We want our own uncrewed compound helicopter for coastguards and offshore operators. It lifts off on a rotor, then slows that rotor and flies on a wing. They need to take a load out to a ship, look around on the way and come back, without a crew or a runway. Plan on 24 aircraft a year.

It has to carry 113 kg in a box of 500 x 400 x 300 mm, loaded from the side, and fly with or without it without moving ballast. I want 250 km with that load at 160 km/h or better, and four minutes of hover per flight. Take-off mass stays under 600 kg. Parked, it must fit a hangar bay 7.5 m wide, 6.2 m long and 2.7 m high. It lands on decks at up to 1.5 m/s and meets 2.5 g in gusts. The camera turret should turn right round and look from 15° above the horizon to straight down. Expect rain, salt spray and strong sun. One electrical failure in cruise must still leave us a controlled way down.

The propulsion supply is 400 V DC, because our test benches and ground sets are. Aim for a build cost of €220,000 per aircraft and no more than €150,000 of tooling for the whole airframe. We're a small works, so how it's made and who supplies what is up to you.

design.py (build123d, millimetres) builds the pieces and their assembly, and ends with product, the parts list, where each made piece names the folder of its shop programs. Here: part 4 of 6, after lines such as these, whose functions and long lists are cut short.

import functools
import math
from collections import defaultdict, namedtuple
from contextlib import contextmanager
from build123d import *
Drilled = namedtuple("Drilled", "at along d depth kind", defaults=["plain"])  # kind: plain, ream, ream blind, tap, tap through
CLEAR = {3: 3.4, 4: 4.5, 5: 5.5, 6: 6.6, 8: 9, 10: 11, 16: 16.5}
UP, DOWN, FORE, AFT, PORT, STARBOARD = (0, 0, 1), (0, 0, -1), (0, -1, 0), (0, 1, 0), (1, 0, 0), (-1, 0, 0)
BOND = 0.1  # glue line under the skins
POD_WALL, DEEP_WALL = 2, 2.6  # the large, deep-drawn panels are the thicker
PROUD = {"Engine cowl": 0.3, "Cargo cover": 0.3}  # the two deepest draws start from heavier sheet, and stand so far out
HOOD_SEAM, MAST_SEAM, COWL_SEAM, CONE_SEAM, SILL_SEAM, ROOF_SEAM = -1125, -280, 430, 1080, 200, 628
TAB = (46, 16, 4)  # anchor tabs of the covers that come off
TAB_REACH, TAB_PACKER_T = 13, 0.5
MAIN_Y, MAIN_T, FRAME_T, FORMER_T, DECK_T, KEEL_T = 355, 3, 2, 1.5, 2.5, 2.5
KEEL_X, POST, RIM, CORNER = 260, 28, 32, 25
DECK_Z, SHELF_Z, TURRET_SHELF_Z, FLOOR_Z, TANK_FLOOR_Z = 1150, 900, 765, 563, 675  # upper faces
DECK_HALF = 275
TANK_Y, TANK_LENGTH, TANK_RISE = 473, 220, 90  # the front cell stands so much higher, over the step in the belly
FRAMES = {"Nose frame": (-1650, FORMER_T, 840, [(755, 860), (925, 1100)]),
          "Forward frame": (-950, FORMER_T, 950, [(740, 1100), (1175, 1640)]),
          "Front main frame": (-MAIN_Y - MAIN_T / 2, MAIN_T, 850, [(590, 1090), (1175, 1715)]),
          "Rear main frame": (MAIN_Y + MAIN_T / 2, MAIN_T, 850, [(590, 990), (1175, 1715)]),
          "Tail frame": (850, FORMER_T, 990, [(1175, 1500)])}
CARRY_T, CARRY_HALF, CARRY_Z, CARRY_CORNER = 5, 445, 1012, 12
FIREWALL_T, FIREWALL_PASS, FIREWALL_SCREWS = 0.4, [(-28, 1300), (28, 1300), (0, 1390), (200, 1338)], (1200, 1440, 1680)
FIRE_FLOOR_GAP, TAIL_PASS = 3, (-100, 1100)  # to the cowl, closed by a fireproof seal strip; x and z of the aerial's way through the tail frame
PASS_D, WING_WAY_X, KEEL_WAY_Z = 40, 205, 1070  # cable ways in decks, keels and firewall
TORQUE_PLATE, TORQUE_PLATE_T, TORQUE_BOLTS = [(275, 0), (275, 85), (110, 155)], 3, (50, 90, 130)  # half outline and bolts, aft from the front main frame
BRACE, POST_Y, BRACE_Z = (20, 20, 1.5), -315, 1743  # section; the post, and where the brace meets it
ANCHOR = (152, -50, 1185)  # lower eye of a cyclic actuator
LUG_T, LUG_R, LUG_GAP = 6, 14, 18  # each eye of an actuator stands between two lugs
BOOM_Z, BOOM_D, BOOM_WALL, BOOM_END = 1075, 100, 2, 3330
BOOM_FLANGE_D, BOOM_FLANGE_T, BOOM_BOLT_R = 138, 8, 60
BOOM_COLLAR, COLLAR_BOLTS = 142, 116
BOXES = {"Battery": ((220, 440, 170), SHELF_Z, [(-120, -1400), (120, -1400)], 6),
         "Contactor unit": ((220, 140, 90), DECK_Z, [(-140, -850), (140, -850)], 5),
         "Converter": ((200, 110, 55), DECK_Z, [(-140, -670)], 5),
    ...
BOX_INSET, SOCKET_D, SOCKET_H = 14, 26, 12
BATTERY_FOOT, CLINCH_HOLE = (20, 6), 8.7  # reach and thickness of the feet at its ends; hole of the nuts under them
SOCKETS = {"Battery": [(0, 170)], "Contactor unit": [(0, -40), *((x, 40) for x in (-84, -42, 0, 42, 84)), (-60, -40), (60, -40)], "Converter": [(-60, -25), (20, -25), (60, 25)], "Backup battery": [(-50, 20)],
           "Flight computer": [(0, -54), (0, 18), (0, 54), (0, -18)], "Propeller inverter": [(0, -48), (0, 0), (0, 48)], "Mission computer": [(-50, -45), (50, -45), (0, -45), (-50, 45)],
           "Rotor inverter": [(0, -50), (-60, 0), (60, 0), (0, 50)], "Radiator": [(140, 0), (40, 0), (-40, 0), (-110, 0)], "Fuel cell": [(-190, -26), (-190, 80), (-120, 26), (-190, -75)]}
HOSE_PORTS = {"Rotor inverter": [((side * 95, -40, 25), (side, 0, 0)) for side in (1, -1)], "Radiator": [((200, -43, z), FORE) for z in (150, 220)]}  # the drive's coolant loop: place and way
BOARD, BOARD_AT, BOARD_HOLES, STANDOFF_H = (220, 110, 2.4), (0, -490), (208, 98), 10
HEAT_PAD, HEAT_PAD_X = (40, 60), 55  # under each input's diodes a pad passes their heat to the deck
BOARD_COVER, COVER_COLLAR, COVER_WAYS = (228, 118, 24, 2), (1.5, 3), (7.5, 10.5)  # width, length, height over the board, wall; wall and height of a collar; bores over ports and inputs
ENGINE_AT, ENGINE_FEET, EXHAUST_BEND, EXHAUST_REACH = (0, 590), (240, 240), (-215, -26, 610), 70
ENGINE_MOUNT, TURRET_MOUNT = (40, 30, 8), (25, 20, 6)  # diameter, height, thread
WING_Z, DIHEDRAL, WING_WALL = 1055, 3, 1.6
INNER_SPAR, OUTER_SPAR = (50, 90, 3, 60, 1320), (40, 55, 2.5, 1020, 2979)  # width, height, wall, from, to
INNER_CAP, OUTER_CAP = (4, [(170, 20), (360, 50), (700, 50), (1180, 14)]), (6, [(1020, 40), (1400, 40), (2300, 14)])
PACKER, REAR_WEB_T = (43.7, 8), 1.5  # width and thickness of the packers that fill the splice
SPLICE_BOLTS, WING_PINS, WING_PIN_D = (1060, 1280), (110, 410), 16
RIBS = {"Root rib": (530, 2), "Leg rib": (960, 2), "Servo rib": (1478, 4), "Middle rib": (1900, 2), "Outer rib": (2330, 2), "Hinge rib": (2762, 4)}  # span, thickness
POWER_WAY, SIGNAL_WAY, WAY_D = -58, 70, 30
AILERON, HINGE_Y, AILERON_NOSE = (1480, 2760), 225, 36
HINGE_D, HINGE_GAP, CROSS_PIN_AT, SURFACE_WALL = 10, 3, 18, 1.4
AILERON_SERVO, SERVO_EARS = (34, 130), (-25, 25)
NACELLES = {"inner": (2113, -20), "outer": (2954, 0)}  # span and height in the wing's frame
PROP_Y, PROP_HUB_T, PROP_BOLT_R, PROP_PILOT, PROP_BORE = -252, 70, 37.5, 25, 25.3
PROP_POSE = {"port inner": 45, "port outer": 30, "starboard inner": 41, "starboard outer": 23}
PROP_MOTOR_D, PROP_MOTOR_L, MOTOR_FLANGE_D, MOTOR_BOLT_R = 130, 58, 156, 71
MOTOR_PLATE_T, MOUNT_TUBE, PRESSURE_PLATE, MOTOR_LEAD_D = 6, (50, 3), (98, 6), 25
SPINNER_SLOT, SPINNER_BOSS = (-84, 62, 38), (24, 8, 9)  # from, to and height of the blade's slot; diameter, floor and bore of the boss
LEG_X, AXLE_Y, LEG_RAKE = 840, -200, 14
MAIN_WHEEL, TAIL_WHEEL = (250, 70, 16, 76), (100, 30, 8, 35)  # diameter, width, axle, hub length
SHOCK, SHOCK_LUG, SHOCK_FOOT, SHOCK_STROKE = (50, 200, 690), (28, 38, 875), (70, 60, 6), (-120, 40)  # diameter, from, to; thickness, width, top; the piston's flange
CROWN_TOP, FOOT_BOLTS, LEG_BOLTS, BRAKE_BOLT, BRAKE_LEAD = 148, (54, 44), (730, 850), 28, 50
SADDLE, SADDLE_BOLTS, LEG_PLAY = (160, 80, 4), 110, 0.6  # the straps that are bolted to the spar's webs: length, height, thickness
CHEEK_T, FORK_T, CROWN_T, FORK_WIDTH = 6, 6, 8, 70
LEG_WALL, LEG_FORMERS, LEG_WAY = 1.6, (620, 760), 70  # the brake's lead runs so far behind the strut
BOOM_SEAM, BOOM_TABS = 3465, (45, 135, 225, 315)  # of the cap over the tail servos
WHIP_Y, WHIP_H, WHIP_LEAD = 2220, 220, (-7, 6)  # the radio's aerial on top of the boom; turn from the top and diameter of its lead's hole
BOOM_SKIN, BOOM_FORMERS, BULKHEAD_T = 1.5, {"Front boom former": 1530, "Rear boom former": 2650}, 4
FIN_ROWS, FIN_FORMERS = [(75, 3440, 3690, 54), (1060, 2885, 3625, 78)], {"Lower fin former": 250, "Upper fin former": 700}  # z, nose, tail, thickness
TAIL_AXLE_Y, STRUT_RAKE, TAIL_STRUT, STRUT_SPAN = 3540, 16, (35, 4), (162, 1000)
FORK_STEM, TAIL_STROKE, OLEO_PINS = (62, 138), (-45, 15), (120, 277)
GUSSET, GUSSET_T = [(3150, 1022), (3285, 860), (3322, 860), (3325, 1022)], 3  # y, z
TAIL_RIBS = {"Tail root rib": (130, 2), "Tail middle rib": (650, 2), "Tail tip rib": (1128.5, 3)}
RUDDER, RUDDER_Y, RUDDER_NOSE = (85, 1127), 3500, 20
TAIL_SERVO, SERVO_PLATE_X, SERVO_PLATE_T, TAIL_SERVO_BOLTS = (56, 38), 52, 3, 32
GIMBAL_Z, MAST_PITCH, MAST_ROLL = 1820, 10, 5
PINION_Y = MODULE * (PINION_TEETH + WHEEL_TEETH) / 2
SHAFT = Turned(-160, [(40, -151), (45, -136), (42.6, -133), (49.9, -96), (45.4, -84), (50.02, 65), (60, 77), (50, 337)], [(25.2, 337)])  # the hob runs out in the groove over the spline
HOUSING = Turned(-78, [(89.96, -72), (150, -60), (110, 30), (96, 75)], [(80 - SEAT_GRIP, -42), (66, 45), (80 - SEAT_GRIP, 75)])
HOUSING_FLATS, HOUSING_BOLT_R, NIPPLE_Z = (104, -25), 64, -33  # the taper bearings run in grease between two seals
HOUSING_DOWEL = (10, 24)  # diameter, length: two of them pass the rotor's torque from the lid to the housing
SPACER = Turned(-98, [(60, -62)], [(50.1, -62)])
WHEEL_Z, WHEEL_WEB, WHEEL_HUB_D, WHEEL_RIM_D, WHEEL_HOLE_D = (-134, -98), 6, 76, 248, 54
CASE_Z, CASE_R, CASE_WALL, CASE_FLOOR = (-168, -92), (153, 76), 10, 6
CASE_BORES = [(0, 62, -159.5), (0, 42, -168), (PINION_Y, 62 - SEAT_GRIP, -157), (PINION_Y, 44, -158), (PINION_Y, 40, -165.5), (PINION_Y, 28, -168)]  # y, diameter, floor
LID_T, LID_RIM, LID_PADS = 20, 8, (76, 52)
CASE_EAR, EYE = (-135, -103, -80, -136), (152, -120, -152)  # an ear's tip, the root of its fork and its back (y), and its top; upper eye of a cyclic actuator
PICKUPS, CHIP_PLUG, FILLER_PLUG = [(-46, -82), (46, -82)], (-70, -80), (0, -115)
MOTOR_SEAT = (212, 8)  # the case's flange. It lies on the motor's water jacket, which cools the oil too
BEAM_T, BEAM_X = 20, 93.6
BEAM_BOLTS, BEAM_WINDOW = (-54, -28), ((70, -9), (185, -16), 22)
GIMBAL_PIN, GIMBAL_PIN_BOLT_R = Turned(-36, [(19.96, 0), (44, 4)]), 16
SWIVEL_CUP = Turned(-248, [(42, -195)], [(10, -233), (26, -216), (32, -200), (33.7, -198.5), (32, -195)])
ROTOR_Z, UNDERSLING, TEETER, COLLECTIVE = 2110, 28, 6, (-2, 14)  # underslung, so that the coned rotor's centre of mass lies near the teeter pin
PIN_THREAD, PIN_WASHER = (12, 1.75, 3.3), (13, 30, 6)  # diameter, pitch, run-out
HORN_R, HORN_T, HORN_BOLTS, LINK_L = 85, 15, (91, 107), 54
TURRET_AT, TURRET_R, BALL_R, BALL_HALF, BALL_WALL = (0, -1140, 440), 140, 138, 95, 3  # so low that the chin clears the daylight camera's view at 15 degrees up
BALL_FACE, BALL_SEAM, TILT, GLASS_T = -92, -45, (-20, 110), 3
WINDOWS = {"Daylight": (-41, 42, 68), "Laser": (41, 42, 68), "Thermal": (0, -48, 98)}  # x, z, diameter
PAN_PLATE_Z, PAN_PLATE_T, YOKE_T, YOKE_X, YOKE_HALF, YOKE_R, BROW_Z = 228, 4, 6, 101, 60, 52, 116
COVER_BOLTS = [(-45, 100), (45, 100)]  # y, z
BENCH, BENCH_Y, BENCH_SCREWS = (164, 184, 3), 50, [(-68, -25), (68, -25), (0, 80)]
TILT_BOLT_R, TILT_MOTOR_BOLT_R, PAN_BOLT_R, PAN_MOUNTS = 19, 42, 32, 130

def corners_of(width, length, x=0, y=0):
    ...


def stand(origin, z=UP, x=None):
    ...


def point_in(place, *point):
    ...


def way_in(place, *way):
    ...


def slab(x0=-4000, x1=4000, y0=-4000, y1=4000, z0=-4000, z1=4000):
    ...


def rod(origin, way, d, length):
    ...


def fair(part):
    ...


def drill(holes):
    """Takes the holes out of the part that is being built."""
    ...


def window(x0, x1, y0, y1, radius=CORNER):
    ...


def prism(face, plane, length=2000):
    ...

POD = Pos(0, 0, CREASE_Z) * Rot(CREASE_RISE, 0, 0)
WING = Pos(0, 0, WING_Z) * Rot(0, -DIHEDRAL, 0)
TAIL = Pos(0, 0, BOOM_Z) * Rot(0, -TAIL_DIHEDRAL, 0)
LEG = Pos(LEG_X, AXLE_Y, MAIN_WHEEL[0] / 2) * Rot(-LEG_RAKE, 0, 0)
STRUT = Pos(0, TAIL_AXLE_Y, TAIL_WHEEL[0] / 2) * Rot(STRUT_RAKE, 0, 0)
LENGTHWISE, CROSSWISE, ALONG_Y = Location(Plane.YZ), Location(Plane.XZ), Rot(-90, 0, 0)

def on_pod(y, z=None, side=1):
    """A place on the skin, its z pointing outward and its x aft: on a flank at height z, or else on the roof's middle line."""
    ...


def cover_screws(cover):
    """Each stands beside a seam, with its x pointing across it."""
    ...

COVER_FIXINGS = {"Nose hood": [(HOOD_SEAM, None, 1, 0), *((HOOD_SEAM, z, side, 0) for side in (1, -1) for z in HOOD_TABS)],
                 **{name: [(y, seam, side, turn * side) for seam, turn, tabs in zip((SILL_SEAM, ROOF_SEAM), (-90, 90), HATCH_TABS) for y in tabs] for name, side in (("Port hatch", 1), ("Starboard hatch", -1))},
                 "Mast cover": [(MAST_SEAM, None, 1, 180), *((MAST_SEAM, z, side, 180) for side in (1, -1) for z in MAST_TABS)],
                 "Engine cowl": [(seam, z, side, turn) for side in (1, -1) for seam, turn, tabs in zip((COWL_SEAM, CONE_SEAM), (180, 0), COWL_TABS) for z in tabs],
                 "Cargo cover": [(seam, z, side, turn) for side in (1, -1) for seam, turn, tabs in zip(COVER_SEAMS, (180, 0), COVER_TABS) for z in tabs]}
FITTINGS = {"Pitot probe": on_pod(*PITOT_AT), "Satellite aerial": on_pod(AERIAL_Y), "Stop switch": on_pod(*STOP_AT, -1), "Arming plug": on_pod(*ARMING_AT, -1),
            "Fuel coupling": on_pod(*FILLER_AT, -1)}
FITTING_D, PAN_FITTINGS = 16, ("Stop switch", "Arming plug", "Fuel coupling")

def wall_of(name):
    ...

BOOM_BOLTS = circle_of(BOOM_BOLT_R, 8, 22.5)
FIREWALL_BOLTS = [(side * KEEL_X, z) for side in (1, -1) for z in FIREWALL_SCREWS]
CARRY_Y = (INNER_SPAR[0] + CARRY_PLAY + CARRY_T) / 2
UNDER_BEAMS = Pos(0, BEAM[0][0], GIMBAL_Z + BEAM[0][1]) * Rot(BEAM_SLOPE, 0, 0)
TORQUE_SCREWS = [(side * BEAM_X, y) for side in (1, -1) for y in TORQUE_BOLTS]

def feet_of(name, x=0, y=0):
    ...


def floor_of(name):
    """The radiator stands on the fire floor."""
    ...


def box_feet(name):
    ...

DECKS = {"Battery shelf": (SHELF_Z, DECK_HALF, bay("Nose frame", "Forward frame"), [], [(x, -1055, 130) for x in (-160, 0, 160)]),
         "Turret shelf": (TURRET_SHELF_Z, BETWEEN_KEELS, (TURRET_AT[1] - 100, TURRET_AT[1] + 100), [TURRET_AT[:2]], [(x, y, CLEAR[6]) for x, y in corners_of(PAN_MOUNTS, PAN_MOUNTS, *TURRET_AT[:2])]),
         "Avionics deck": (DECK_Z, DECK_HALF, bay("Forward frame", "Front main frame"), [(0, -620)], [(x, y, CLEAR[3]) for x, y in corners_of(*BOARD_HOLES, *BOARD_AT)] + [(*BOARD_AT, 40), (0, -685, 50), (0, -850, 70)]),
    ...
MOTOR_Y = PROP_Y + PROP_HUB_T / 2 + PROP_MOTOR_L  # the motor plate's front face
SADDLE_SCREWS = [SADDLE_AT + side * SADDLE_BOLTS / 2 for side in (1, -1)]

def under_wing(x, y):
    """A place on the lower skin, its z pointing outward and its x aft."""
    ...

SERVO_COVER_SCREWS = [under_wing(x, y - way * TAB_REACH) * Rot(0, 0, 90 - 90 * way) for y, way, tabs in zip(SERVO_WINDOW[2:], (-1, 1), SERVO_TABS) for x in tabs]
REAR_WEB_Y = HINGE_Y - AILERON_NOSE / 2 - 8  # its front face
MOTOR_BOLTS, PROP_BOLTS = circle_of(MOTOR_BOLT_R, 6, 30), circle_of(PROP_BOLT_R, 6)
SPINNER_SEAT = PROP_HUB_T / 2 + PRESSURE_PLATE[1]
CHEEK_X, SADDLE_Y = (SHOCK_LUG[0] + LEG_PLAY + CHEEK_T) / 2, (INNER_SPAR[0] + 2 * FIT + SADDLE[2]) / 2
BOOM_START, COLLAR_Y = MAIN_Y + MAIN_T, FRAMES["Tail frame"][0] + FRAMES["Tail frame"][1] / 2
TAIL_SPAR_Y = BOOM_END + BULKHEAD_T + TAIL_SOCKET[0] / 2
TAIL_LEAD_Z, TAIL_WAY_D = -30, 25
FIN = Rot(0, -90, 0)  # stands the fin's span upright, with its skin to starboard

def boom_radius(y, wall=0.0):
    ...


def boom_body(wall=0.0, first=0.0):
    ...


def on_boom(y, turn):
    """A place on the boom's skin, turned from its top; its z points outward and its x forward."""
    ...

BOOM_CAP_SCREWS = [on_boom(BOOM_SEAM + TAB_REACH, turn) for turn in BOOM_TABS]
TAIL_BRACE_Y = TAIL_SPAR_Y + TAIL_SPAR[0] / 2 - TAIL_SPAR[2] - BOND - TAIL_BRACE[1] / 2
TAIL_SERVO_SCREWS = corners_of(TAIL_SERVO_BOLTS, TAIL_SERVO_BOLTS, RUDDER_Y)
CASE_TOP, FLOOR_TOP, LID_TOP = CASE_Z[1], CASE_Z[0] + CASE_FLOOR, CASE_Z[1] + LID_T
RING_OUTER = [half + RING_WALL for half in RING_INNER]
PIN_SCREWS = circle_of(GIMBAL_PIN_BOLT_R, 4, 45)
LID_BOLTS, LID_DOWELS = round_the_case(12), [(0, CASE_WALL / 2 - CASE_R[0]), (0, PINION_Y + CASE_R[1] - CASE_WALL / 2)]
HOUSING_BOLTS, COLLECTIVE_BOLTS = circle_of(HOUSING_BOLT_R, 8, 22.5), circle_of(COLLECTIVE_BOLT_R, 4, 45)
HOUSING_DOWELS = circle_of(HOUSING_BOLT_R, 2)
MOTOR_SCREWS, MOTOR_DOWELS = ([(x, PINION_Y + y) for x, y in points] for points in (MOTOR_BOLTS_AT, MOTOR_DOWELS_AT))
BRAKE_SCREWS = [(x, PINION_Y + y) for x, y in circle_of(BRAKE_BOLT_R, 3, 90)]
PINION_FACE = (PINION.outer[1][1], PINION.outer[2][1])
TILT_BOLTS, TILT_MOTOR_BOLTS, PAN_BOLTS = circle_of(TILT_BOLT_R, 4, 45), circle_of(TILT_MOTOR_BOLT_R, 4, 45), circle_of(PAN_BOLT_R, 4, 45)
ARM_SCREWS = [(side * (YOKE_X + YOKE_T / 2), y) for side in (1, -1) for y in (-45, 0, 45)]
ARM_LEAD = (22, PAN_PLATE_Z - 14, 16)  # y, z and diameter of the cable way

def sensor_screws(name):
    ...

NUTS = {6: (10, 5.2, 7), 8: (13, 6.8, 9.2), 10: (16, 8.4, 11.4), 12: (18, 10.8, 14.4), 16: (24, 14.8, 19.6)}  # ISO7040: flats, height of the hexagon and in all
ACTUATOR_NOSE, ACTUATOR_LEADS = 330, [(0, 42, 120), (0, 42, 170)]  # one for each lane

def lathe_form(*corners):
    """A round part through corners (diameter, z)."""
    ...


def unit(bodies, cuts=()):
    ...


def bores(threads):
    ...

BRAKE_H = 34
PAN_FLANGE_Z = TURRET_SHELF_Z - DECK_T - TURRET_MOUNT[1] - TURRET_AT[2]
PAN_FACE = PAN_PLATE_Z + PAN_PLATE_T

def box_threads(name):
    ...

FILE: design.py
def make_box(name):
    width, length, height = BOXES[name][0]
    with BuildPart() as box:
        add(prism(window(-width / 2, width / 2, -length / 2, length / 2, 8), Plane.XY, height))
        chamfer(box.edges().group_by(Axis.Z)[-1], 3)
        for p in SOCKETS[name]:
            add(rod((*p, height), UP, SOCKET_D, SOCKET_H))
        for p, way in HOSE_PORTS.get(name, ()):
            add(rod(p, way, 20, SOCKET_H))
        if name == "Propeller inverter":  # its fins
            add([slab(side * width / 2 - 6, side * width / 2 + 6, z0=z, z1=z + 4) for side in (1, -1) for z in range(18, height - 6, 6)], mode=Mode.SUBTRACT)
        if name == "Radiator":  # its core, and the mouth of its fan
            add([slab(30 - width / 2, width / 2 - 55, y1=3 - length / 2, z0=25, z1=height - 25), rod((0, length / 2, height / 2 - 2), FORE, 320, 25)], mode=Mode.SUBTRACT)
        if name == "Battery":
            add(prism(window(-width / 2, width / 2, -length / 2 - BATTERY_FOOT[0], length / 2 + BATTERY_FOOT[0], 8), Plane.XY, BATTERY_FOOT[1]))
            drill([Drilled((*p, 0), UP, CLEAR[6], BATTERY_FOOT[1]) for p in feet_of(name)])
        for cut in bores(box_threads(name)):
            add(cut, mode=Mode.SUBTRACT)
    return box.part


GENERATOR_LEADS = [(x, -165, 120) for x in (-28, 28)]
ENGINE_PORTS = {"fuel": (-117, 60, 60), "hot": (70, 0, 280), "cold": (70, 100, 280), "control": (0, -165, 210), "fan": (-70, 105, 280)}


def make_generator_set():
    x, y, top = EXHAUST_BEND
    mouth = (x - EXHAUST_REACH, y, top)  # it blows outboard, clear of the cowl
    rotor_housing = prism(window(-105, 105, 10, 270, 75), Plane.XZ.offset(-130), 160)
    feet = prism(window(-140, 140, -140, 140, 20), Plane.XY, 10)
    parts = [feet, slab(-70, 70, -110, 110, 0, 50), rotor_housing, rod((0, -153, 130), AFT, 210, 125), rod((-25, 50, 255), UP, 50, 55), rod((-25, 50, 305), UP, 130, 70),
             rod((0, 60, 190), STARBOARD, 50, -x), rod((x, -130, 190), AFT, 110, 290), rod((x, y, 190), UP, 50, top - 190), Pos(x, y, top) * Solid.make_sphere(27), rod(mouth, PORT, 50, EXHAUST_REACH),
             *(rod(p, AFT, 26, 20) for p in (*GENERATOR_LEADS, ENGINE_PORTS["control"])), rod(ENGINE_PORTS["fuel"], PORT, SOCKET_D, 40),
             *(rod(ENGINE_PORTS[k], DOWN, SOCKET_D, 50) for k in ("hot", "cold", "fan"))]
    return unit(parts, [rod(mouth, PORT, 46, EXHAUST_REACH), *(rod((*p, 0), UP, CLEAR[8], 10) for p in corners_of(*ENGINE_FEET))])


def fitting(body, stud=14):
    return unit([*body, rod((0, 0, 1), DOWN, FITTING_D, stud + 1)])


def make_pitot_probe():
    ahead = way_in((POD * FITTINGS["Pitot probe"]).inverse(), *FORE)
    knee = Vector(0, 0, 36)
    return fitting([lathe_form((0, 0), (34, 0), (34, 3), (18, 10), (14, 36), (0, 36)), Pos(knee) * Solid.make_sphere(9), stand(knee, ahead) * lathe_form((0, 0), (13, 0), (13, 290), (6, 320), (3, 320), (3, 300), (0, 300))])


def make_satellite_aerial():
    return fitting([lathe_form((0, 0), (44, 0), (44, 6), (36, 12), (36, 24), (0, 24)), Pos(0, 0, 32) * Solid.make_sphere(27)])


def make_radio_aerial():
    """A whip on a foot that is moulded to the boom."""
    whip = lathe_form((0, -8), (50, -8), (50, 3), (18, 8), (12, 40), (7, 45), (5, WHIP_H), (0, WHIP_H))
    return fair(unit([Pos(0, WHIP_Y, BOOM_Z + boom_radius(WHIP_Y)) * whip], [boom_body(-BOND)]))


def make_stop_switch():
    return fitting([lathe_form((0, 0), (24, 0), (24, 6), (14, 6), (14, 10), (29, 10), (29, 17), (20, 21), (0, 21))], 32)


def make_fuel_coupling():
    return fitting([lathe_form((0, 0), (28, 0), (28, 5), (22, 5), (22, 16), (19, 18), (0, 18))], 22)


def make_arming_plug():
    return fitting([lathe_form((0, 0), (24, 0), (24, 3), (19, 3), (19, 20), (16, 24), (0, 24))], 22)


# Putting it together. Each put() adds copies to the assembly and a step to its order

places, bodies, joins, joints, stops, loops, drives, order = defaultdict(list), {"airframe": []}, [], [], [], [], [], []
bench = {"frame": Location(), "side": 1, "body": "airframe", "steps": order, "step": None}
THROUGH_KEEL = [(0, 0, -260), (750, 0, 0)]  # the way into the bays under the decks
SIDES = {1: "port", -1: "starboard"}
MAST, ROTOR, TURRET = Pos(0, 0, GIMBAL_Z), Pos(0, 0, ROTOR_Z), Pos(*TURRET_AT)


@contextmanager
def working(**changes):
    before = dict(bench)
    bench.update(changes)
    yield
    bench.update(before)


def sided(v):
    return [round(v.X * bench["side"], 5), round(v.Y, 5), round(v.Z, 5)]


def spot(*point):
    return sided(point_in(bench["frame"], *point))


def heading(way):
    return sided(way_in(bench["frame"], *way).normalized())


def named(name):
    return f"{SIDES[bench['side']]} {name}"


def opposite(piece):
    """The piece of the other hand, if there is one."""
    hand, _, rest = piece.partition(" ")
    other = {"Port": "Starboard", "Left": "Right", "Right": "Left"}.get(hand)
    return f"{other} {rest}" if other else piece


def approach(way, travel, then):
    return {"path": [[round(travel * v, 3) for v in way], *(sided(Vector(move)) for move in then)]} if then else {"from": list(way), "travel": travel}


def put(piece, at=Location(), way=None, travel=40, body=None, flip="y", then=()):
    """Places a copy at each place; it comes from its own +z unless way says otherwise, and before that by the moves in then. To starboard it is turned over along its own flip axis."""
    piece, copies, new = opposite(piece) if bench["side"] < 0 else piece, [], {}
    for place in at if isinstance(at, list) else [at]:
        plane = Plane(bench["frame"] * place)
        x, z = (Vector(d.X * bench["side"], d.Y, d.Z) * (bench["side"] if flip == axis else 1) for axis, d in (("x", plane.x_dir), ("z", plane.z_dir)))
        places[piece].append(stand(sided(plane.origin), z, x))
        copies.append(f"{piece}-{len(places[piece])}")
        bodies.setdefault(body or bench["body"], []).append(copies[-1])
        new.setdefault(tuple(heading(way) if way else sided(plane.z_dir)), []).append(copies[-1])
    if bench["step"] is not None:
        bench["step"] += copies
    else:
        for side, names in new.items():
            bench["steps"].append({"put": names, **approach(side, travel, then)})
    return copies


def lay(piece, at=Location(), way=None, travel=40, body=None):
    return put(piece, at, way, travel, body, flip="z")


def skin(piece, at=Location(), way=None, travel=200):
    return put(piece, at, way, travel, flip="x")


@contextmanager
def together(way, travel, then=()):
    step = {"put": [], **approach(heading(way), travel, then)}
    with working(step=step["put"]):
        yield
    bench["steps"].append(step)


@contextmanager
def group(name, way, travel):
    built = []
    with working(steps=built):
        yield
    bench["steps"] += [{"group": name, "steps": built}, {"put": ["@" + name], "from": heading(way), "travel": travel}]


def join(kind, these, those):
    joins.extend([a, b, kind] for a in these for b in those)


def each(kind, these, those):
    joins.extend([a, b, kind] for a, b in zip(these, those))


def screws(d, length, at, head="Cap", body=None, then=()):
    """Cap screws are of class 12.9. All that have no lock nut go in with thread locker."""
    return put(f"{head} screw M{d}x{length}", at, travel=length + 5, body=body, then=then)


def nuts(d, at, body=None, then=()):
    return put(f"Lock nut M{d}", at, travel=NUTS[d][2] + 10, body=body, then=then)


def grommets(hole, bore, panel, at):
    put(f"Grommet {hole}x{bore}x{panel}", at, travel=15)


def seats(points, z, way=UP):
    return [stand((x, y, z), way) for x, y in points]


def joint(name, kind, moves, at, axis, span=None, on=None, **more):
    joints.append({"name": name, "type": kind, "on": on or bench["body"], "moves": moves, "at": spot(*at), "axis": heading(axis), **({"range": list(span)} if span else {}), **more})


def drive(name, by, rated, peak, speed, **more):
    drives.append({"joint": name, "by": by, "rated": rated, "peak": peak, "speed": speed, **more})


def all_of(*pieces):
    return [f"{piece}-{k + 1}" for piece in pieces for k in range(len(places[piece]))]


def weld_airframe():
    keels = put("Keel", [Pos(side * KEEL_X, 0, 0) * LENGTHWISE for side in (1, -1)], UP)
    for name, (y, *_) in FRAMES.items():
        join("weld", put(name, Pos(0, y, 0) * CROSSWISE, UP, 700), keels)
    strap = put("Carry strap", Pos(0, 0, CARRY_Z - CARRY_T / 2), UP, 200)
    carriers = put("Carry plate", [Pos(0, side * CARRY_Y, 0) * CROSSWISE for side in (1, -1)], UP, 200)
    join("weld", carriers, keels + strap)
    for name, (z, half, (y0, y1), *_) in DECKS.items():
        deck = put(name, Pos(0, 0, z - DECK_T / 2), UP if half == DECK_HALF else DOWN, 800)
        join("weld", deck, keels + [f"{frame}-1" for frame, (y, thickness, *_) in FRAMES.items() if min(abs(y - y0), abs(y - y1)) < thickness])
    join("weld", put("Tank floor", Pos(0, 0, TANK_FLOOR_Z + TANK_RISE - DECK_T / 2) * Rot(0, 0, 180), DOWN, 800), keels + all_of("Front main frame"))
    join("weld", all_of("Middle deck"), carriers)
    lugs = put("Actuator lug", [Pos(side * ANCHOR[0] + k * (LUG_GAP + LUG_T) / 2, 0, 0) * LENGTHWISE for side in SIDES for k in (1, -1)], UP, 100)
    join("weld", lugs, all_of("Middle deck"))
    posts = put("Mast post", [stand((side * KEEL_X, POST_Y, DECK_Z), PORT, UP) for side in SIDES], AFT, 100)
    braces = put("Mast brace", [stand((side * KEEL_X, POST_Y + BRACE[0] / 2 + BRACE_Z - DECK_Z, DECK_Z), PORT, (0, -1, 1)) for side in SIDES], UP, 200)
    join("weld", posts + braces, all_of("Middle deck"))
    each("weld", braces, posts)
    join("weld", put("Torque plate", UNDER_BEAMS * Pos(0, 0, -TORQUE_PLATE_T / 2), UP, 200), posts + all_of("Front main frame"))
    grommets(PASS_D, 32, DECK_T, [Pos(*way, z - DECK_T / 2) for z, _, _, ways, _ in DECKS.values() for way in ways])
    grommets(PASS_D, 32, KEEL_T, [stand((side * KEEL_X, y, KEEL_WAY_Z), (side, 0, 0)) for side in SIDES for y in (POWER_WAY, SIGNAL_WAY)])
    grommets(PASS_D, 32, FORMER_T, stand((TAIL_PASS[0], FRAMES["Tail frame"][0], TAIL_PASS[1]), AFT))
    put("Fire floor", Pos(0, 0, DECK_Z + FIREWALL_T / 2), UP, 700)
    put("Firewall", Pos(0, BOOM_START + FIREWALL_T / 2, 0) * CROSSWISE, AFT, 100)
    put("Firewall grommet", [stand((x, BOOM_START + FIREWALL_T / 2, z), AFT) for x, z in FIREWALL_PASS], travel=15)
    screws(4, 6, [stand((x, BOOM_START + FIREWALL_T, z), AFT) for x, z in FIREWALL_BOLTS], "Button")


ENGINE = Pos(*ENGINE_AT, DECK_Z + FIREWALL_T + ENGINE_MOUNT[1])
ON_BOARD = Pos(*BOARD_AT, DECK_Z + STANDOFF_H + BOARD[2])


def fit_equipment():
    feet = corners_of(*ENGINE_FEET, *ENGINE_AT)
    put("Engine mount", seats(feet, DECK_Z + FIREWALL_T))
    screws(8, 10, seats(feet, DECK_Z - DECK_T, DOWN))
    put("Generator set", ENGINE, UP, 700)
    screws(8, 16, seats(feet, ENGINE.position.Z + 10))
    for name, (_, floor, spots, screw) in BOXES.items():
        ways_in = {"Fuel cell": (FORE, spots[0][1], [(0, 0, -30), (-700, 0, 0)]), "Propeller inverter": (UP, 70, [(0, 140, 0), (0, 0, 700)])}
        way, travel, way_out = ways_in.get(name, (UP, 70, [(0, 0, 700)]))
        put(name, [Pos(x, y, floor_of(name)) for x, y in spots], way, travel, then=way_out)
        under = seats(box_feet(name), floor - DECK_T, DOWN)
        if name == "Battery":
            join("press", put("Clinch nut M6", under, travel=15), all_of("Battery shelf"))
            screws(screw, 16, seats(box_feet(name), floor + BATTERY_FOOT[1]))
        else:
            past_tank_floor = [(0, -80, 0), *THROUGH_KEEL] if name == "Flight computer" else ()
            screws(screw, 12, under, then=THROUGH_KEEL if floor == DECK_Z and abs(spots[0][1]) < MAIN_Y else past_tank_floor)
    holes = corners_of(*BOARD_HOLES, *BOARD_AT)
    put("Board standoff", seats(holes, DECK_Z))
    screws(3, 8, seats(holes, DECK_Z - DECK_T, DOWN))
    join("glue", put("Thermal pad", seats([(BOARD_AT[0] + side * HEAT_PAD_X, BOARD_AT[1]) for side in SIDES], DECK_Z)), all_of("Avionics deck"))
    put("Power board", Pos(*BOARD_AT, DECK_Z + STANDOFF_H), UP, 200)
    put("Board cover", ON_BOARD, UP, 200)
    screws(3, 30, seats(holes, ON_BOARD.position.Z + BOARD_COVER[2]))
    floor, clear = TANK_FLOOR_Z + TANK_RISE, TANK_LENGTH + 30
    put("Fuel cell", Pos(0, -TANK_Y, floor), AFT, clear, then=[(0, 0, -TANK_RISE), (0, TANK_Y - clear, 0), (-700, 0, 0)])
    screws(BOXES["Fuel cell"][3], 12, seats(feet_of("Fuel cell", 0, -TANK_Y), floor - DECK_T, DOWN))


def fit_wheel(name, kind, sizes, way):
    axle = stand((0, 0, 0), PORT, AFT)
    with together(way, sizes[0]):
        put(f"{kind} wheel sleeve", axle)
        put(f"{kind} wheel", axle, body=name)
        put(f"{kind} tyre", axle, body=name)
    joint(name, "hinge", name, (0, 0, 0), PORT)


def fit_boom():
    across = lambda y: Pos(0, y, BOOM_Z) * CROSSWISE
    with group("boom", AFT, 600):
        tube = put("Boom tube", Pos(0, 0, BOOM_Z) * ALONG_Y)
        bulkhead = put("Tail bulkhead", across(BOOM_END + BULKHEAD_T / 2), AFT)
        join("weld", bulkhead, tube)
        for side in SIDES:
            with working(frame=TAIL, side=side):
                socket = lay("Tail socket", Pos(0, TAIL_SPAR_Y, 0), AFT)
                join("weld", socket, bulkhead + lay("Servo plate", Pos(SERVO_PLATE_X + SERVO_PLATE_T / 2, 0, 0) * LENGTHWISE, AFT, 60))
        cheeks = [Pos(side * (TAIL_STRUT[0] + GUSSET_T) / 2, 0, 0) * LENGTHWISE for side in SIDES]
        saddle = put("Strut saddle", Pos(0, 0, GUSSET[0][1] + GUSSET_T / 2), DOWN)
        join("weld", saddle, tube)
        gussets = put("Strut gusset", cheeks, DOWN, 100)
        with working(frame=STRUT):
            strut, down = put("Tail strut", way=DOWN, travel=300), heading(DOWN)
        join("weld", gussets, saddle + strut)
        for name, z in reversed(FIN_FORMERS.items()):
            join("weld", put(name, stand((0, 0, z), UP, AFT), down, z), strut)
        rings = [*reversed(BOOM_FORMERS.items()), ("Boom collar", COLLAR_Y + BOOM_FLANGE_T / 2), ("Boom flange", BOOM_START + BOOM_FLANGE_T / 2)]
        for name, y in rings:
            join("weld" if name == "Boom flange" else "glue", put(name, across(y), FORE, y - BOOM_START + 20), tube)
        grommets(TAIL_WAY_D, 19, BULKHEAD_T, stand((0, BOOM_END + BULKHEAD_T / 2, BOOM_Z + TAIL_LEAD_Z), AFT))
        with working(frame=STRUT, body="tail fork"):
            with together(DOWN, 150):
                oleo = put("Tail oleo", body="airframe") + put("Tail piston")
            joint("tail leg", "slide", "tail fork", (0, 0, STRUT_SPAN[0]), UP, TAIL_STROKE, "airframe", holds_by=oleo)
            stops.extend({"joint": "tail leg", "at": at, "between": oleo} for at in TAIL_STROKE)
            with group("tail fork", DOWN, 60):
                stem = put("Fork stem")
                join("weld", put("Tail fork", cheeks, DOWN, 100), stem)
            for z, body, held in zip(OLEO_PINS, ("tail fork", "airframe"), (stem + oleo[1:], strut + oleo[:1])):
                join("press", put("Spring pin 4x36", stand((0, -18, z), AFT), travel=46, body=body), held)
            fit_wheel("tail wheel", "Tail", TAIL_WHEEL, DOWN)
            screws(8, 55, stand((TAIL_STRUT[0] / 2 + GUSSET_T, 0, 0), PORT))
            nuts(8, stand((-TAIL_STRUT[0] / 2 - GUSSET_T, 0, 0), STARBOARD))
    screws(6, 12, [stand((x, MAIN_Y, BOOM_Z + z), FORE) for x, z in BOOM_BOLTS], then=[(0, -80, 0), *THROUGH_KEEL])
    screws(6, 12, [stand((x, COLLAR_Y - FRAMES["Tail frame"][1], z), FORE) for x, z in corners_of(COLLAR_BOLTS, COLLAR_BOLTS, 0, BOOM_Z)])


def cross_pin(x, y, length, surface, shaft):
    pin = put(f"Spring pin 4x{length}", Pos(x, y, -length / 2), UP, length + 10, body=surface[0])
    join("press", pin, surface[1] + shaft)


def fit_tabs(cover_screws, hosts, wall, skin_near, in_pod=False):
    """A tapped tab under each screw of a cover, bonded inside the panel beside it; on a packer where that panel is the thinner."""
    for screw, host in zip(cover_screws, hosts):
        corners = [point_in(screw, x, y, 0) for x, y in corners_of(TAB[0] - 2, TAB[1] - 2, TAB_REACH)]
        sag = max(-point_in(screw.inverse(), *skin_near(p).position).Z for p in corners)
        way_in_skin, way_out, seat = way_in(screw, 0, 0, -1), [way_in(bench["frame"] * screw, -TAB[0], 0, 0)] * in_pod, [host]
        if in_pod and wall > wall_of(host.rpartition("-")[0]):
            seat = put("Tab packer", screw * Pos(0, 0, -POD_WALL - sag - TAB_PACKER_T / 2), way_in_skin, 8, then=way_out)
            join("glue", seat, [host])
        join("glue", put("Anchor tab", screw * Pos(0, 0, -wall - sag - TAB[2] / 2), way_in_skin, 8, then=way_out), seat)


def fit_tail():
    for side in SIDES:
        with working(frame=TAIL, side=side):
            name, at = named("ruddervator"), stand((SERVO_PLATE_X, RUDDER_Y, 0), PORT, AFT)
            with together(AFT, 80):
                by = put("Tail servo", at) + put("Tail servo shaft", at, body=name)
            screws(4, 10, [stand((SERVO_PLATE_X + SERVO_PLATE_T, y, z), PORT) for y, z in TAIL_SERVO_SCREWS])
            joint(name, "hinge", name, (RUDDER[0], RUDDER_Y, 0), PORT, (-20, 20))
            drive(name, by, 12, 25, 120)
    shells = skin("Port boom shell", way=PORT) + skin("Starboard boom shell", way=STARBOARD)
    fin = skin("Port fin skin", FIN, PORT) + skin("Starboard fin skin", FIN, STARBOARD)
    for halves, formers in ((shells, all_of(*BOOM_FORMERS, "Tail bulkhead")), (fin, all_of(*FIN_FORMERS))):
        join("glue", halves, formers)
        join("glue", halves[:1], halves[1:])
    join("glue", put("Radio aerial"), shells)
    fit_tabs(BOOM_CAP_SCREWS, [shells[turn > 180] for turn in BOOM_TABS], BOOM_SKIN, lambda p: on_boom(p.Y, math.degrees(math.atan2(p.X, p.Z - BOOM_Z))))
    put("Boom cap", way=AFT, travel=150)
    screws(5, 8, BOOM_CAP_SCREWS, "Button")
    for k, side in enumerate(SIDES):
        with working(frame=TAIL, side=side):
            name, end = named("ruddervator"), RUDDER[1] - HINGE_GAP
            surface = name, lay("Ruddervator", Pos(0, RUDDER_Y, 0), PORT, 60, name)
            cross_pin(RUDDER[0] + HINGE_GAP + CROSS_PIN_AT, RUDDER_Y, RUDDER_NOSE, surface, [f"Tail servo shaft-{k + 1}"])
            cross_pin(end - CROSS_PIN_AT, RUDDER_Y, RUDDER_NOSE, surface, put("Hinge pin", stand((end, RUDDER_Y, 0), PORT, UP), body=name))
            with group(named("tailplane"), PORT, 1100):
                spar = lay("Tail spar", Pos(0, TAIL_SPAR_Y, 0))
                ribs = [lay(rib, Pos(span, 0, 0) * LENGTHWISE, PORT, 1200 - span)[0] for rib, (span, _) in list(TAIL_RIBS.items())[:2]]
                join("glue", ribs, spar)
                brace = lay("Tail brace", Pos(0, TAIL_BRACE_Y, 0) * CROSSWISE, PORT, 130)
                ribs += lay("Tail tip rib", Pos(TAIL_RIBS["Tail tip rib"][0], 0, 0) * LENGTHWISE, PORT, 20)
                join("glue", brace, spar + ribs[2:])
                join("press", put("Hinge bush", stand((RUDDER[1], RUDDER_Y, 0), STARBOARD), travel=12), ribs[2:])
                skins = skin("Right tail skin", Rot(0, 180, 0), DOWN, 60) + skin("Left tail skin", way=UP, travel=60)
                join("glue", skins, ribs)
                join("glue", skins[:1], skins[1:])
                join("glue", lay("Tail tip", way=PORT), ribs[2:])
            join("glue", spar, [f"Tail socket-{k + 1}"])


def fit_bearing(name, at, inner, outer, way, travel=40):
    with together(way, travel):
        return put(f"{name} inner ring", at, body=inner), put(f"{name} outer ring", at, body=outer)


def fit_gimbal_pins(axis, face, body):
    """Two flanged pins, screwed to the outer member, that run in bushes in the inner one."""
    for way in (Vector(axis), -Vector(axis)):
        at = stand(way * face, way, UP)
        put("Gimbal pin", at, travel=45, body=body)
        screws(5, 16, [at * seat for seat in seats(PIN_SCREWS, GIMBAL_PIN.outer[1][1])], body=body)


def build_mast():
    on_pinion = Pos(0, PINION_Y, 0)
    housing = put("Mast housing")
    upper = fit_bearing("Mast bearing", stand((0, 0, SHAFT.outer[5][1]), DOWN), "rotor shaft", "mast", UP)
    shaft = put("Rotor shaft", travel=260, body="rotor shaft")
    put("Cone spacer", way=DOWN, travel=220, body="rotor shaft")
    lower = fit_bearing("Mast bearing", Pos(0, 0, SPACER.outer[0][1]), "rotor shaft", "mast", DOWN, 130)
    seals = put("Mast seal", stand((0, 0, HOUSING.outer[-1][1]), DOWN), UP, 280) + put("Mast seal", Pos(0, 0, HOUSING.start), DOWN, 100)
    join("press", upper[0] + lower[0], shaft)
    join("press", upper[1] + lower[1] + seals, housing)
    put("Grease nipple", stand((HOUSING.outer[2][0] / 2, 0, NIPPLE_Z), PORT))
    join("press", put("Pivot bush", [stand((0, side * HOUSING_FLATS[0] / 2, 0), (0, side, 0)) for side in SIDES], travel=20), housing)
    with group("case lid", DOWN, 110):
        lid = put("Case lid")
        join("press", put("Dowel 10x24", seats(HOUSING_DOWELS, LID_TOP - HOUSING_DOWEL[1] / 2)), lid)
    screws(6, 25, seats(HOUSING_BOLTS, HOUSING.outer[1][1]))
    upper = fit_bearing("Pinion bearing", on_pinion * Pos(0, 0, CASE_TOP), "pinion", "mast", DOWN)
    join("press", upper[1], lid)
    with working(body="rotor shaft"):
        put("Shaft spacer", way=DOWN, travel=120)
        put("Gear wheel", way=DOWN, travel=90)
        put("Shaft nut", stand((0, 0, WHEEL_Z[0]), DOWN))  # it clamps wheel, spacers and cones against the shaft's collar
    with group("gear case", DOWN, 140):
        case = put("Gear case")
        join("press", put("Shaft seal", Pos(0, 0, CASE_BORES[0][2])) + put("Pinion seal", on_pinion * Pos(0, 0, CASE_BORES[4][2])), case)
        with group("pinion", UP, 130):  # the lower bearing is pressed onto the pinion first, and both go into the case by its outer ring
            pinion = put("Pinion", on_pinion, body="pinion")
            lower = fit_bearing("Pinion bearing", on_pinion * Pos(0, 0, CASE_BORES[2][2]), "pinion", "mast", DOWN, 80)
        join("press", lower[1] + put("Dowel 5x16", seats(LID_DOWELS, CASE_TOP - 8)), case)
        put("Freewheel key", on_pinion, PORT, body="pinion")
        for pin, p in zip(("Dowel 8x16", "Diamond pin"), MOTOR_DOWELS):  # the dowel places the motor, and the diamond pin only clocks it
            join("press", put(pin, stand((*p, CASE_Z[0] + MOTOR_SEAT[1]), DOWN, PORT)), case)
        put("Chip plug", stand((*CHIP_PLUG, CASE_Z[0]), DOWN))
    join("press", upper[0] + lower[0], pinion)
    screws(5, 20, seats(LID_BOLTS, CASE_TOP + LID_RIM))  # lid, housing, brake and plugs close the oil in with liquid sealant, which is not listed
    with group("rotor motor", DOWN, 60):
        with together(DOWN, 60):
            motor = put("Rotor motor", on_pinion) + put("Rotor motor disc", on_pinion, body="pinion")
        with together(UP, 50), working(body="pinion"):
            put("Freewheel inner race", on_pinion)
            join("press", put("Freewheel outer race", on_pinion), motor[1:])
    screws(8, 20, seats(MOTOR_SCREWS, CASE_Z[0] + MOTOR_SEAT[1]))
    put("Filler plug", Pos(*FILLER_PLUG, CASE_TOP + LID_RIM))
    put("Brake key", on_pinion, PORT, body="pinion")
    with together(UP, 50):
        put("Rotor brake", on_pinion)
        put("Rotor brake disc", on_pinion, body="pinion")
    screws(5, 45, seats(BRAKE_SCREWS, LID_TOP + BRAKE_H))
    put("Speed pickup", seats(PICKUPS, CASE_TOP + LID_RIM))
    with group("collective rod", DOWN, 480), working(body="collective rod"):
        seat = SWIVEL_CUP.inner[1][1]
        put("Collective rod")
        fit_bearing("Swivel bearing", Pos(0, 0, seat), "collective rod", "collective ram", DOWN)
        nuts(10, stand((0, 0, seat), DOWN))
        put("Swivel cup", way=DOWN, travel=60, body="collective ram")
        put("Bore circlip", Pos(0, 0, SWIVEL_CUP.inner[2][1]), travel=10, body="collective ram")
    with together(DOWN, 100):
        drive("collective", put("Collective actuator") + put("Collective ram", body="collective ram"), 3000, 6000, 30, brake=True)
    screws(6, 16, seats(COLLECTIVE_BOLTS, CASE_Z[0] - 8, DOWN))
    ring = put("Gimbal ring", travel=360, body="gimbal ring")
    fit_gimbal_pins(AFT, RING_OUTER[1], "gimbal ring")
    join("press", put("Pivot bush", [stand((side * RING_OUTER[0], 0, 0), (side, 0, 0)) for side in SIDES], travel=20, body="gimbal ring"), ring)
    for side in SIDES:
        put("Mast beam", Pos(side * BEAM_X, 0, 0) * LENGTHWISE, (side, 0, 0), 100, "airframe")
    fit_gimbal_pins(PORT, BEAM_X + BEAM_T / 2, "airframe")
    stroke = [round(HORN_R * math.sin(math.radians(a)), 1) for a in COLLECTIVE]
    # With the mast upright, the hub meets its stops before a drooping blade can reach the outer propellers, which takes 9.6 degrees, and the boom is clear with mast and hub both at their ends.
    # In flight the blades cone up 3 degrees, so the mast has its whole roll; until they do, the flight computers hold it within 2 degrees of upright. If they fail to, a blade can reach the propellers: the mast is still to be lengthened
    joint("mast pitch", "hinge", "gimbal ring", (0, 0, 0), PORT, (-MAST_PITCH, MAST_PITCH), "airframe")
    joint("mast roll", "hinge", "mast", (0, 0, 0), AFT, (-MAST_ROLL, MAST_ROLL), "gimbal ring")
    joint("rotor", "hinge", "rotor shaft", (0, 0, 0), UP)
    joint("pinion", "hinge", "pinion", (0, PINION_Y, sum(PINION_FACE) / 2), UP)
    joint("collective", "slide", "collective ram", (0, 0, SWIVEL_CUP.start), UP, stroke)
    joint("collective rod", "slide", "collective rod", (0, 0, 0), UP, on="rotor shaft")
    loops.append({"between": ["collective ram", "collective rod"], "at": spot(0, 0, seat + 8), "axis": UP})
    drive("rotor", motor, 1150, 1300, 3600, brake=True)  # a hover at 490 kg takes 1020 N m. The brake parks the rotor, and is locked out in flight


def fit_mast():
    with working(frame=MAST, body="mast"), group("mast", UP, 600):
        build_mast()
    screws(10, 25, [stand((side * BEAM_X, end * (MAIN_Y + MAIN_T), GIMBAL_Z + z), (0, end, 0)) for end in (1, -1) for side in SIDES for z in BEAM_BOLTS])
    screws(8, 16, [UNDER_BEAMS * seat for seat in seats(TORQUE_SCREWS, -TORQUE_PLATE_T, DOWN)], then=[(0, 45, -200), (700, 0, 0)])
    top, half = Vector(EYE) + (0, 0, GIMBAL_Z), LUG_GAP / 2 + LUG_T
    for side, (axis, other) in zip(SIDES, (("mast pitch", "mast roll"), ("mast roll", "mast pitch"))):
        with working(side=side):
            case, ram, way = named("actuator"), named("ram"), top - Vector(ANCHOR)
            ends = [(stand(ANCHOR, PORT), "airframe"), (stand(top, PORT), "mast")]
            with together(FORE, 40, [(60, 0, 0), (0, 0, 90), (0, 310, 0), (600, 0, 0)]):
                by = put("Cyclic actuator", stand(ANCHOR, way, PORT), body=case, flip="x") + put("Cyclic ram", stand(top, way, PORT), body=ram, flip="x")
                for at, body in ends:
                    put("Actuator ball", at, body=body)
            for (at, body), way_out in zip(ends, ([(0, 65, 0), (0, 0, 150), (600, 0, 0)], [(0, -60, 0), (0, 0, -140), (600, 0, 0)])):
                inboard = at * stand((0, 0, -half), DOWN)
                put("Eye bolt", at * Pos(0, 0, half), travel=50, body=body)
                put("Washer M6", inboard, travel=15, body=body, then=way_out)
                nuts(6, inboard * Pos(0, 0, 1.6), body, way_out)
            joint(case, "ball", case, ANCHOR, way)
            joint(ram, "slide", ram, Vector(ANCHOR) + way.normalized() * ACTUATOR_NOSE, way, on=case)
            loops.append({"between": [ram, "mast"], "at": spot(*top), "axis": heading(PORT), "type": "ball"})
            drive(axis, by, 400, 1500, 50, brake=True, **{"with": other})


def fit_fitting(name, host):
    put(name, FITTINGS[name] * Pos(0, 0, BOND))
    put("Panel nut", FITTINGS[name] * stand((0, 0, -wall_of(host) - 0.1), DOWN))


def panel_beside(y, z, side, _):
    if z is None or z >= ROOF_SEAM:
        return "Mast cover-1" if y > MAST_SEAM else "Roof-1"
    if z < 0:
        return "Chin-1" if y < 0 else "Tail pan-1"
    return "Upper tail cone-1" if y == CONE_SEAM else f"{SIDES[side].capitalize()} sill-1"

def fit_cover(cover, way, travel, *fittings):
    hosts = [panel_beside(*fixing) for fixing in COVER_FIXINGS[cover]]
    fit_tabs(cover_screws(cover), hosts, wall_of(cover), lambda p: on_pod(p.Y, p.Z if abs(p.X) > TAB[1] else None, math.copysign(1, p.X)), in_pod=True)
    with group(cover.lower(), way, travel):
        put(cover)
        for name in fittings:
            fit_fitting(name, cover)
    screws(5, 8, [screw * Pos(0, 0, PROUD.get(cover, 0)) for screw in cover_screws(cover)], "Button")


def close_pod():
    chin = put("Chin", way=way_in(POD.inverse(), *DOWN), travel=600)
    with group("tail pan", DOWN, 600):
        pan = put("Tail pan")
        for name in PAN_FITTINGS:
            fit_fitting(name, "Tail pan")
    sills = put("Port sill", way=PORT, travel=400) + put("Starboard sill", way=STARBOARD, travel=400)
    with group("roof", UP, 600):
        roof = put("Roof")
        fit_fitting("Satellite aerial", "Roof")
    join("glue", sills, chin + pan)
    join("glue", sills + roof, all_of("Forward frame", "Front main frame"))
    join("glue", sills, all_of("Rear main frame"))
    join("glue", chin, all_of("Nose frame", "Forward frame"))
    cone = put("Lower tail cone", way=DOWN, travel=300)
    join("glue", pan, all_of("Rear main frame", "Tail frame") + cone)
    join("glue", put("Upper tail cone", travel=300), cone)
    fit_cover("Mast cover", UP, 600)
    with working(frame=Location()):
        neck = put("Port mast fairing", way=(1, 0, 1), travel=150), put("Starboard mast fairing", way=(-1, 0, 1), travel=150)
        join("glue", neck[0], neck[1] + all_of("Mast cover"))
        join("glue", neck[1], all_of("Mast cover"))


def fit_propeller(name, hand):
    span, height = NACELLES[name]
    body, axis = named(f"{name} propeller"), stand((span, PROP_Y, height), FORE, PORT)
    hub, back = axis * Rot(0, 0, 90 - DIHEDRAL - PROP_POSE[named(name)]), Pos(0, 0, -PROP_HUB_T / 2)
    with together(FORE, 60):
        by = put("Propeller motor", axis * back) + put("Propeller motor bell", hub * back, body=body)
    screws(5, 12, [axis * back * seat for seat in seats(MOTOR_BOLTS, 6 - PROP_MOTOR_L)])
    joint(body, "hinge", body, axis.position, FORE)
    drive(body, by, 24, 36, 24000)
    with working(body=body):
        put(f"{hand} propeller", hub)
        put("Pressure plate", hub * Pos(0, 0, SPINNER_SEAT - PRESSURE_PLATE[1] / 2))
        screws(8, 90, [hub * seat for seat in seats(PROP_BOLTS, SPINNER_SEAT)])
        join("glue", put(f"{hand} spinner", hub, travel=100), put("Spinner sleeve", hub * Pos(0, 0, SPINNER_SEAT), travel=120))
        put("Cap screw M6x16", hub * Pos(0, 0, SPINNER_SEAT + SPINNER_BOSS[1]), travel=120)


def fit_leg(wing_skin):
    down, fork, half = way_in(LEG, *DOWN), named("fork"), MAIN_WHEEL[3] / 2 + FORK_T
    cuff = skin("Port leg cuff", Pos(LEG_X, 0, 0), down, 330)
    join("glue", cuff, wing_skin)
    with group(named("leg"), down, 300):
        with working(frame=LEG, body=fork):
            with together(UP, 60):
                strut = put("Shock strut", body="airframe") + put("Shock piston")
            joint(named("leg"), "slide", fork, (0, 0, SHOCK[1]), UP, SHOCK_STROKE, "airframe", holds_by=strut)
            stops.extend({"joint": named("leg"), "at": at, "between": strut} for at in SHOCK_STROKE)
            with group(fork, DOWN, 40):
                crown = put("Fork crown", Pos(0, 0, CROWN_TOP - CROWN_T / 2))
                join("weld", crown, lay("Fork plate", [Pos(side * (half - FORK_T / 2), 0, 0) * LENGTHWISE for side in SIDES], DOWN))
            screws(6, 16, seats(corners_of(*FOOT_BOLTS), CROWN_TOP + SHOCK_FOOT[2]))
            fit_wheel(named("wheel"), "Main", MAIN_WHEEL, DOWN)
            screws(16, 110, stand((half, 0, 0), PORT))
            nuts(16, stand((-half, 0, 0), STARBOARD))
            screws(6, 16, stand((half, 0, BRAKE_BOLT), PORT))  # it takes the torque of the brake, which springs apply as the wheels touch the deck
        formers = [lay("Leg former", Pos(LEG_X, (z - LEG_FORMERS[0]) * math.tan(math.radians(LEG_RAKE)), z), -down, 450)[0] for z in LEG_FORMERS]
        join("glue", formers, strut[:1])
    with working(frame=LEG):
        screws(10, 55, [stand((CHEEK_X + CHEEK_T / 2, 0, z), PORT) for z in LEG_BOLTS], "Button")
        nuts(10, [stand((-CHEEK_X - CHEEK_T / 2, 0, z), STARBOARD) for z in LEG_BOLTS])
    shells = skin("Left leg shell", Pos(LEG_X, 0, 0), PORT, 120) + skin("Right leg shell", Pos(LEG_X, 0, 0), STARBOARD, 120)
    join("glue", shells, formers + cuff)
    join("glue", shells[:1], shells[1:])


def build_wing():
    """Where the spars are bent hardest, caps, ribs and bushes are bonded and the leg is bolted on, so that no weld softens them."""
    ribs = {}
    def slide_on(name, way, kind, spar):
        ribs[name] = lay(name, Pos(RIBS[name][0], 0, 0) * LENGTHWISE, way, 900)[0]
        join(kind, [ribs[name]], spar)
    def above_and_below(name, z):
        return [lay(name, Pos(0, 0, way * z), (0, 0, way))[0] for way in (1, -1)]
    inner = lay("Inner spar")
    join("glue", above_and_below("Inner cap", INNER_SPAR[1] / 2 + BOND + INNER_CAP[0] / 2), inner)
    slide_on("Root rib", STARBOARD, "glue", inner)
    slide_on("Leg rib", PORT, "glue", inner)
    join("glue", put("Spar bush", [stand((s, 0, 0), AFT) for s in WING_PINS], travel=60), inner)
    join("glue", put("Wing shim", [stand((s, way * (INNER_SPAR[0] + BOND) / 2, 0), (0, way, 0)) for s in WING_PINS for way in (1, -1)]), inner)
    join("glue", put("Leg bush", [stand((s, 0, 0), AFT) for s in SADDLE_SCREWS], travel=60), inner)
    with group(named("saddle"), DOWN, 120):
        with working(frame=Location()):
            cheeks = lay("Leg cheek", [Pos(LEG_X + side * CHEEK_X, 0, 0) * LENGTHWISE for side in SIDES])
        join("weld", cheeks, lay("Saddle strap", [Pos(0, way * SADDLE_Y, 0) * CROSSWISE for way in (1, -1)], UP, 120))
    screws(10, 80, [stand((s, -SADDLE_Y - SADDLE[2] / 2, 0), FORE) for s in SADDLE_SCREWS])
    nuts(10, [stand((s, SADDLE_Y + SADDLE[2] / 2, 0), AFT) for s in SADDLE_SCREWS])
    with group(named("outer spar"), PORT, 320):
        outer = lay("Outer spar")
        slide_on("Outer rib", PORT, "weld", outer)
        slide_on("Hinge rib", PORT, "weld", outer)
        for span, height in NACELLES.values():
            mount = put("Mount tube", Pos(span, 0, 0) * ALONG_Y, FORE)
            join("weld", mount, outer + lay("Motor plate", stand((span, MOTOR_Y + MOTOR_PLATE_T / 2, height), FORE, PORT)))
        caps = above_and_below("Outer cap", OUTER_SPAR[1] / 2 + BOND + OUTER_CAP[0] / 2)
        join("glue", caps, outer)
        slide_on("Middle rib", STARBOARD, "glue", outer)
        slide_on("Servo rib", STARBOARD, "glue", outer)
        join("glue", put("Splice bush", [stand((s, 0, 0), AFT) for s in SPLICE_BOLTS], travel=60), outer)
        packers = above_and_below("Splice packer", OUTER_SPAR[1] / 2 + OUTER_CAP[0] + 2 * BOND + PACKER[1] / 2)
        each("glue", packers, caps)
    join("glue", packers, inner)
    screws(8, 60, [stand((s, -INNER_SPAR[0] / 2, 0), FORE) for s in SPLICE_BOLTS])
    nuts(8, [stand((s, INNER_SPAR[0] / 2, 0), AFT) for s in SPLICE_BOLTS])
    for span, thickness in RIBS.values():
        grommets(WAY_D, 24, thickness, [stand((span, y, 0), PORT) for y in (POWER_WAY, SIGNAL_WAY)[:1 + (span < INNER_SPAR[4])]])
    web = lay("Rear web", Pos(0, REAR_WEB_Y + BOND + REAR_WEB_T / 2, 0) * CROSSWISE, AFT, 150)
    join("glue", web, [ribs[name] for name in RIBS if RIBS[name][0] > INNER_SPAR[4]])
    name, end, at = named("aileron"), AILERON[1] - HINGE_GAP, stand((AILERON[0] - RIBS["Servo rib"][1], HINGE_Y, 0), PORT, AFT)
    join("press", put("Hinge bush", stand((AILERON[1], HINGE_Y, 0), STARBOARD), travel=12), [ribs["Hinge rib"]])
    surface = name, lay("Aileron", Pos(0, HINGE_Y, 0), AFT, 150, name)
    cross_pin(end - CROSS_PIN_AT, HINGE_Y, AILERON_NOSE, surface, put("Hinge pin", stand((end, HINGE_Y, 0), PORT, UP), travel=50, body=name))
    with together(STARBOARD, 60):
        by = put("Aileron servo", at) + put("Aileron servo shaft", at, body=name)
    put("Cap screw M4x12", [at * seat for seat in seats([(x, 0) for x in SERVO_EARS], -8, DOWN)], travel=20)
    cross_pin(AILERON[0] + HINGE_GAP + CROSS_PIN_AT, HINGE_Y, AILERON_NOSE, surface, by[1:])
    joint(name, "hinge", name, (AILERON[0], HINGE_Y, 0), PORT, (-20, 20))
    drive(name, by, 20, 40, 120)
    with group(named("lower skin"), DOWN, 350):
        lower = skin("Port lower skin")
        fit_tabs(SERVO_COVER_SCREWS, lower * len(SERVO_COVER_SCREWS), WING_WALL, lambda p: under_wing(p.X, p.Y))
    upper = skin("Port upper skin", way=UP, travel=120)
    skin("Port servo cover", way=DOWN, travel=40)
    screws(5, 8, SERVO_COVER_SCREWS, "Button")
    join("glue", lower + upper, [*ribs.values(), *web])
    join("glue", lower, upper)
    join("glue", skin("Port front fairing", way=FORE, travel=300) + skin("Port rear fairing", way=AFT, travel=350), lower + upper)
    join("glue", skin("Port nacelle top", way=UP) + skin("Left tip pod half", way=UP), upper)
    join("glue", skin("Port nacelle belly", way=DOWN) + skin("Right tip pod half", Rot(0, 180, 0), DOWN), lower)
    join("glue", lay("Tip pod cone", way=AFT, travel=260), lower + upper)
    fit_propeller("inner", "Left")
    fit_propeller("outer", "Right")
    with working(frame=Location()):
        fit_leg(lower)


def fit_wings():
    for side in SIDES:
        with working(frame=WING, side=side):
            with group(named("wing"), PORT, 500):
                build_wing()
            face = CARRY_Y + CARRY_T / 2
            way_in_bay = [(0, 0, -260), (260, 0, 0), (0, 0, -500)]
            put("Wing pin", [stand((s, -face, 0), FORE) for s in WING_PINS], travel=90, then=way_in_bay)
            put("Washer M12", [stand((s, face, 0), AFT) for s in WING_PINS], then=way_in_bay)
            nuts(12, [stand((s, face + 2.5, 0), AFT) for s in WING_PINS], then=way_in_bay)


def build_turret():
    face, along = YOKE_X + YOKE_T, lambda x: stand((x, 0, 0), (x, 0, 0), AFT)
    with working(body="turret ball"):
        ball = put("Ball shell")
        trunnion = put("Trunnion", along(-BALL_HALF))
    with group("motor arm", PORT, 60):
        put("Motor arm", Pos(face - YOKE_T / 2, 0, 0) * LENGTHWISE)
        grommets(ARM_LEAD[2], 11, YOKE_T, stand((face - YOKE_T / 2, *ARM_LEAD[:2]), PORT))
        with together(PORT, 40):
            drive("turret tilt", put("Tilt motor", along(face)) + put("Tilt motor output", along(face), body="turret ball"), 1.5, 4, 90)
        screws(4, 10, [along(face) * seat for seat in seats(TILT_MOTOR_BOLTS, 4)])
    screws(4, 8, [along(side * BALL_HALF) * seat for side in SIDES for seat in seats(TILT_BOLTS, -BALL_WALL, DOWN)], body="turret ball")
    with group("bearing arm", STARBOARD, 60):
        arm = put("Bearing arm", Pos(YOKE_T / 2 - face, 0, 0) * LENGTHWISE)
        grommets(ARM_LEAD[2], 11, YOKE_T, stand((YOKE_T / 2 - face, *ARM_LEAD[:2]), STARBOARD))
        inner, outer = fit_bearing("Tilt bearing", along(-YOKE_X), "turret ball", "turret yoke", STARBOARD)
    join("press", outer, arm)
    join("press", inner, trunnion)
    with working(body="turret ball"):
        with group("optical bench", FORE, 220):
            put("Optical bench", Pos(0, BENCH_Y + BENCH[2] / 2, 0) * CROSSWISE)
            for name, (x, z, _) in WINDOWS.items():
                put(f"{name} sensor", stand((x, BENCH_Y, z), FORE, PORT))
                screws(4, 10, [stand((x, BENCH_Y + BENCH[2], z), AFT) for x, z in sensor_screws(name)])
        put("Tapping screw", [stand((x, BENCH_Y, z), FORE) for x, z in BENCH_SCREWS], travel=20)
        front = put("Ball face", way=FORE, travel=80)
        join("glue", front, ball + [put(f"{name} window", stand((x, BALL_FACE + GLASS_T, z), FORE))[0] for name, (x, z, _) in WINDOWS.items()])
    feet = corners_of(PAN_MOUNTS, PAN_MOUNTS)
    with group("pan drive", UP, 60):
        with together(UP, 60):
            drive("turret pan", put("Pan drive", body="airframe") + put("Pan drive output"), 1.5, 4, 90)
        put("Turret mount", seats(feet, PAN_FLANGE_Z), body="airframe")
        screws(6, 10, seats(feet, PAN_FLANGE_Z - 5, DOWN), body="airframe")
        put("Pan plate", Pos(0, 0, PAN_PLATE_Z + PAN_PLATE_T / 2), DOWN)
        screws(5, 12, seats(PAN_BOLTS, PAN_PLATE_Z, DOWN), "Button")
    screws(3, 12, seats(ARM_SCREWS, PAN_FACE))
    for turn in (Rot(0, 0, 0), Rot(0, 0, 180)):
        with group(f"yoke cover {len(places['Yoke cover']) + 1}", way_in(turn, *PORT), 160):
            join("glue", put("Yoke cover", turn), put("Yoke cap", turn, DOWN))
        screws(4, 10, [turn * stand((face + 4, y, z), PORT) for y, z in COVER_BOLTS])
    joint("turret pan", "hinge", "turret yoke", (0, 0, PAN_FACE), UP, on="airframe")
    joint("turret tilt", "hinge", "turret ball", (0, 0, 0), PORT, TILT)


def fit_turret():
    with working(frame=TURRET, body="turret yoke"), group("turret", DOWN, 350):
        build_turret()
    screws(6, 8, seats(corners_of(PAN_MOUNTS, PAN_MOUNTS, *TURRET_AT[:2]), TURRET_SHELF_Z))


def fit_pin(name, pin, at, tight_in=()):
    join("press", put(name, at, FORE, 130), tight_in)
    end = at * Pos(0, 0, pin.outer[1][1])
    put("Heavy washer", end)
    nuts(12, end * Pos(0, 0, PIN_WASHER[2]))
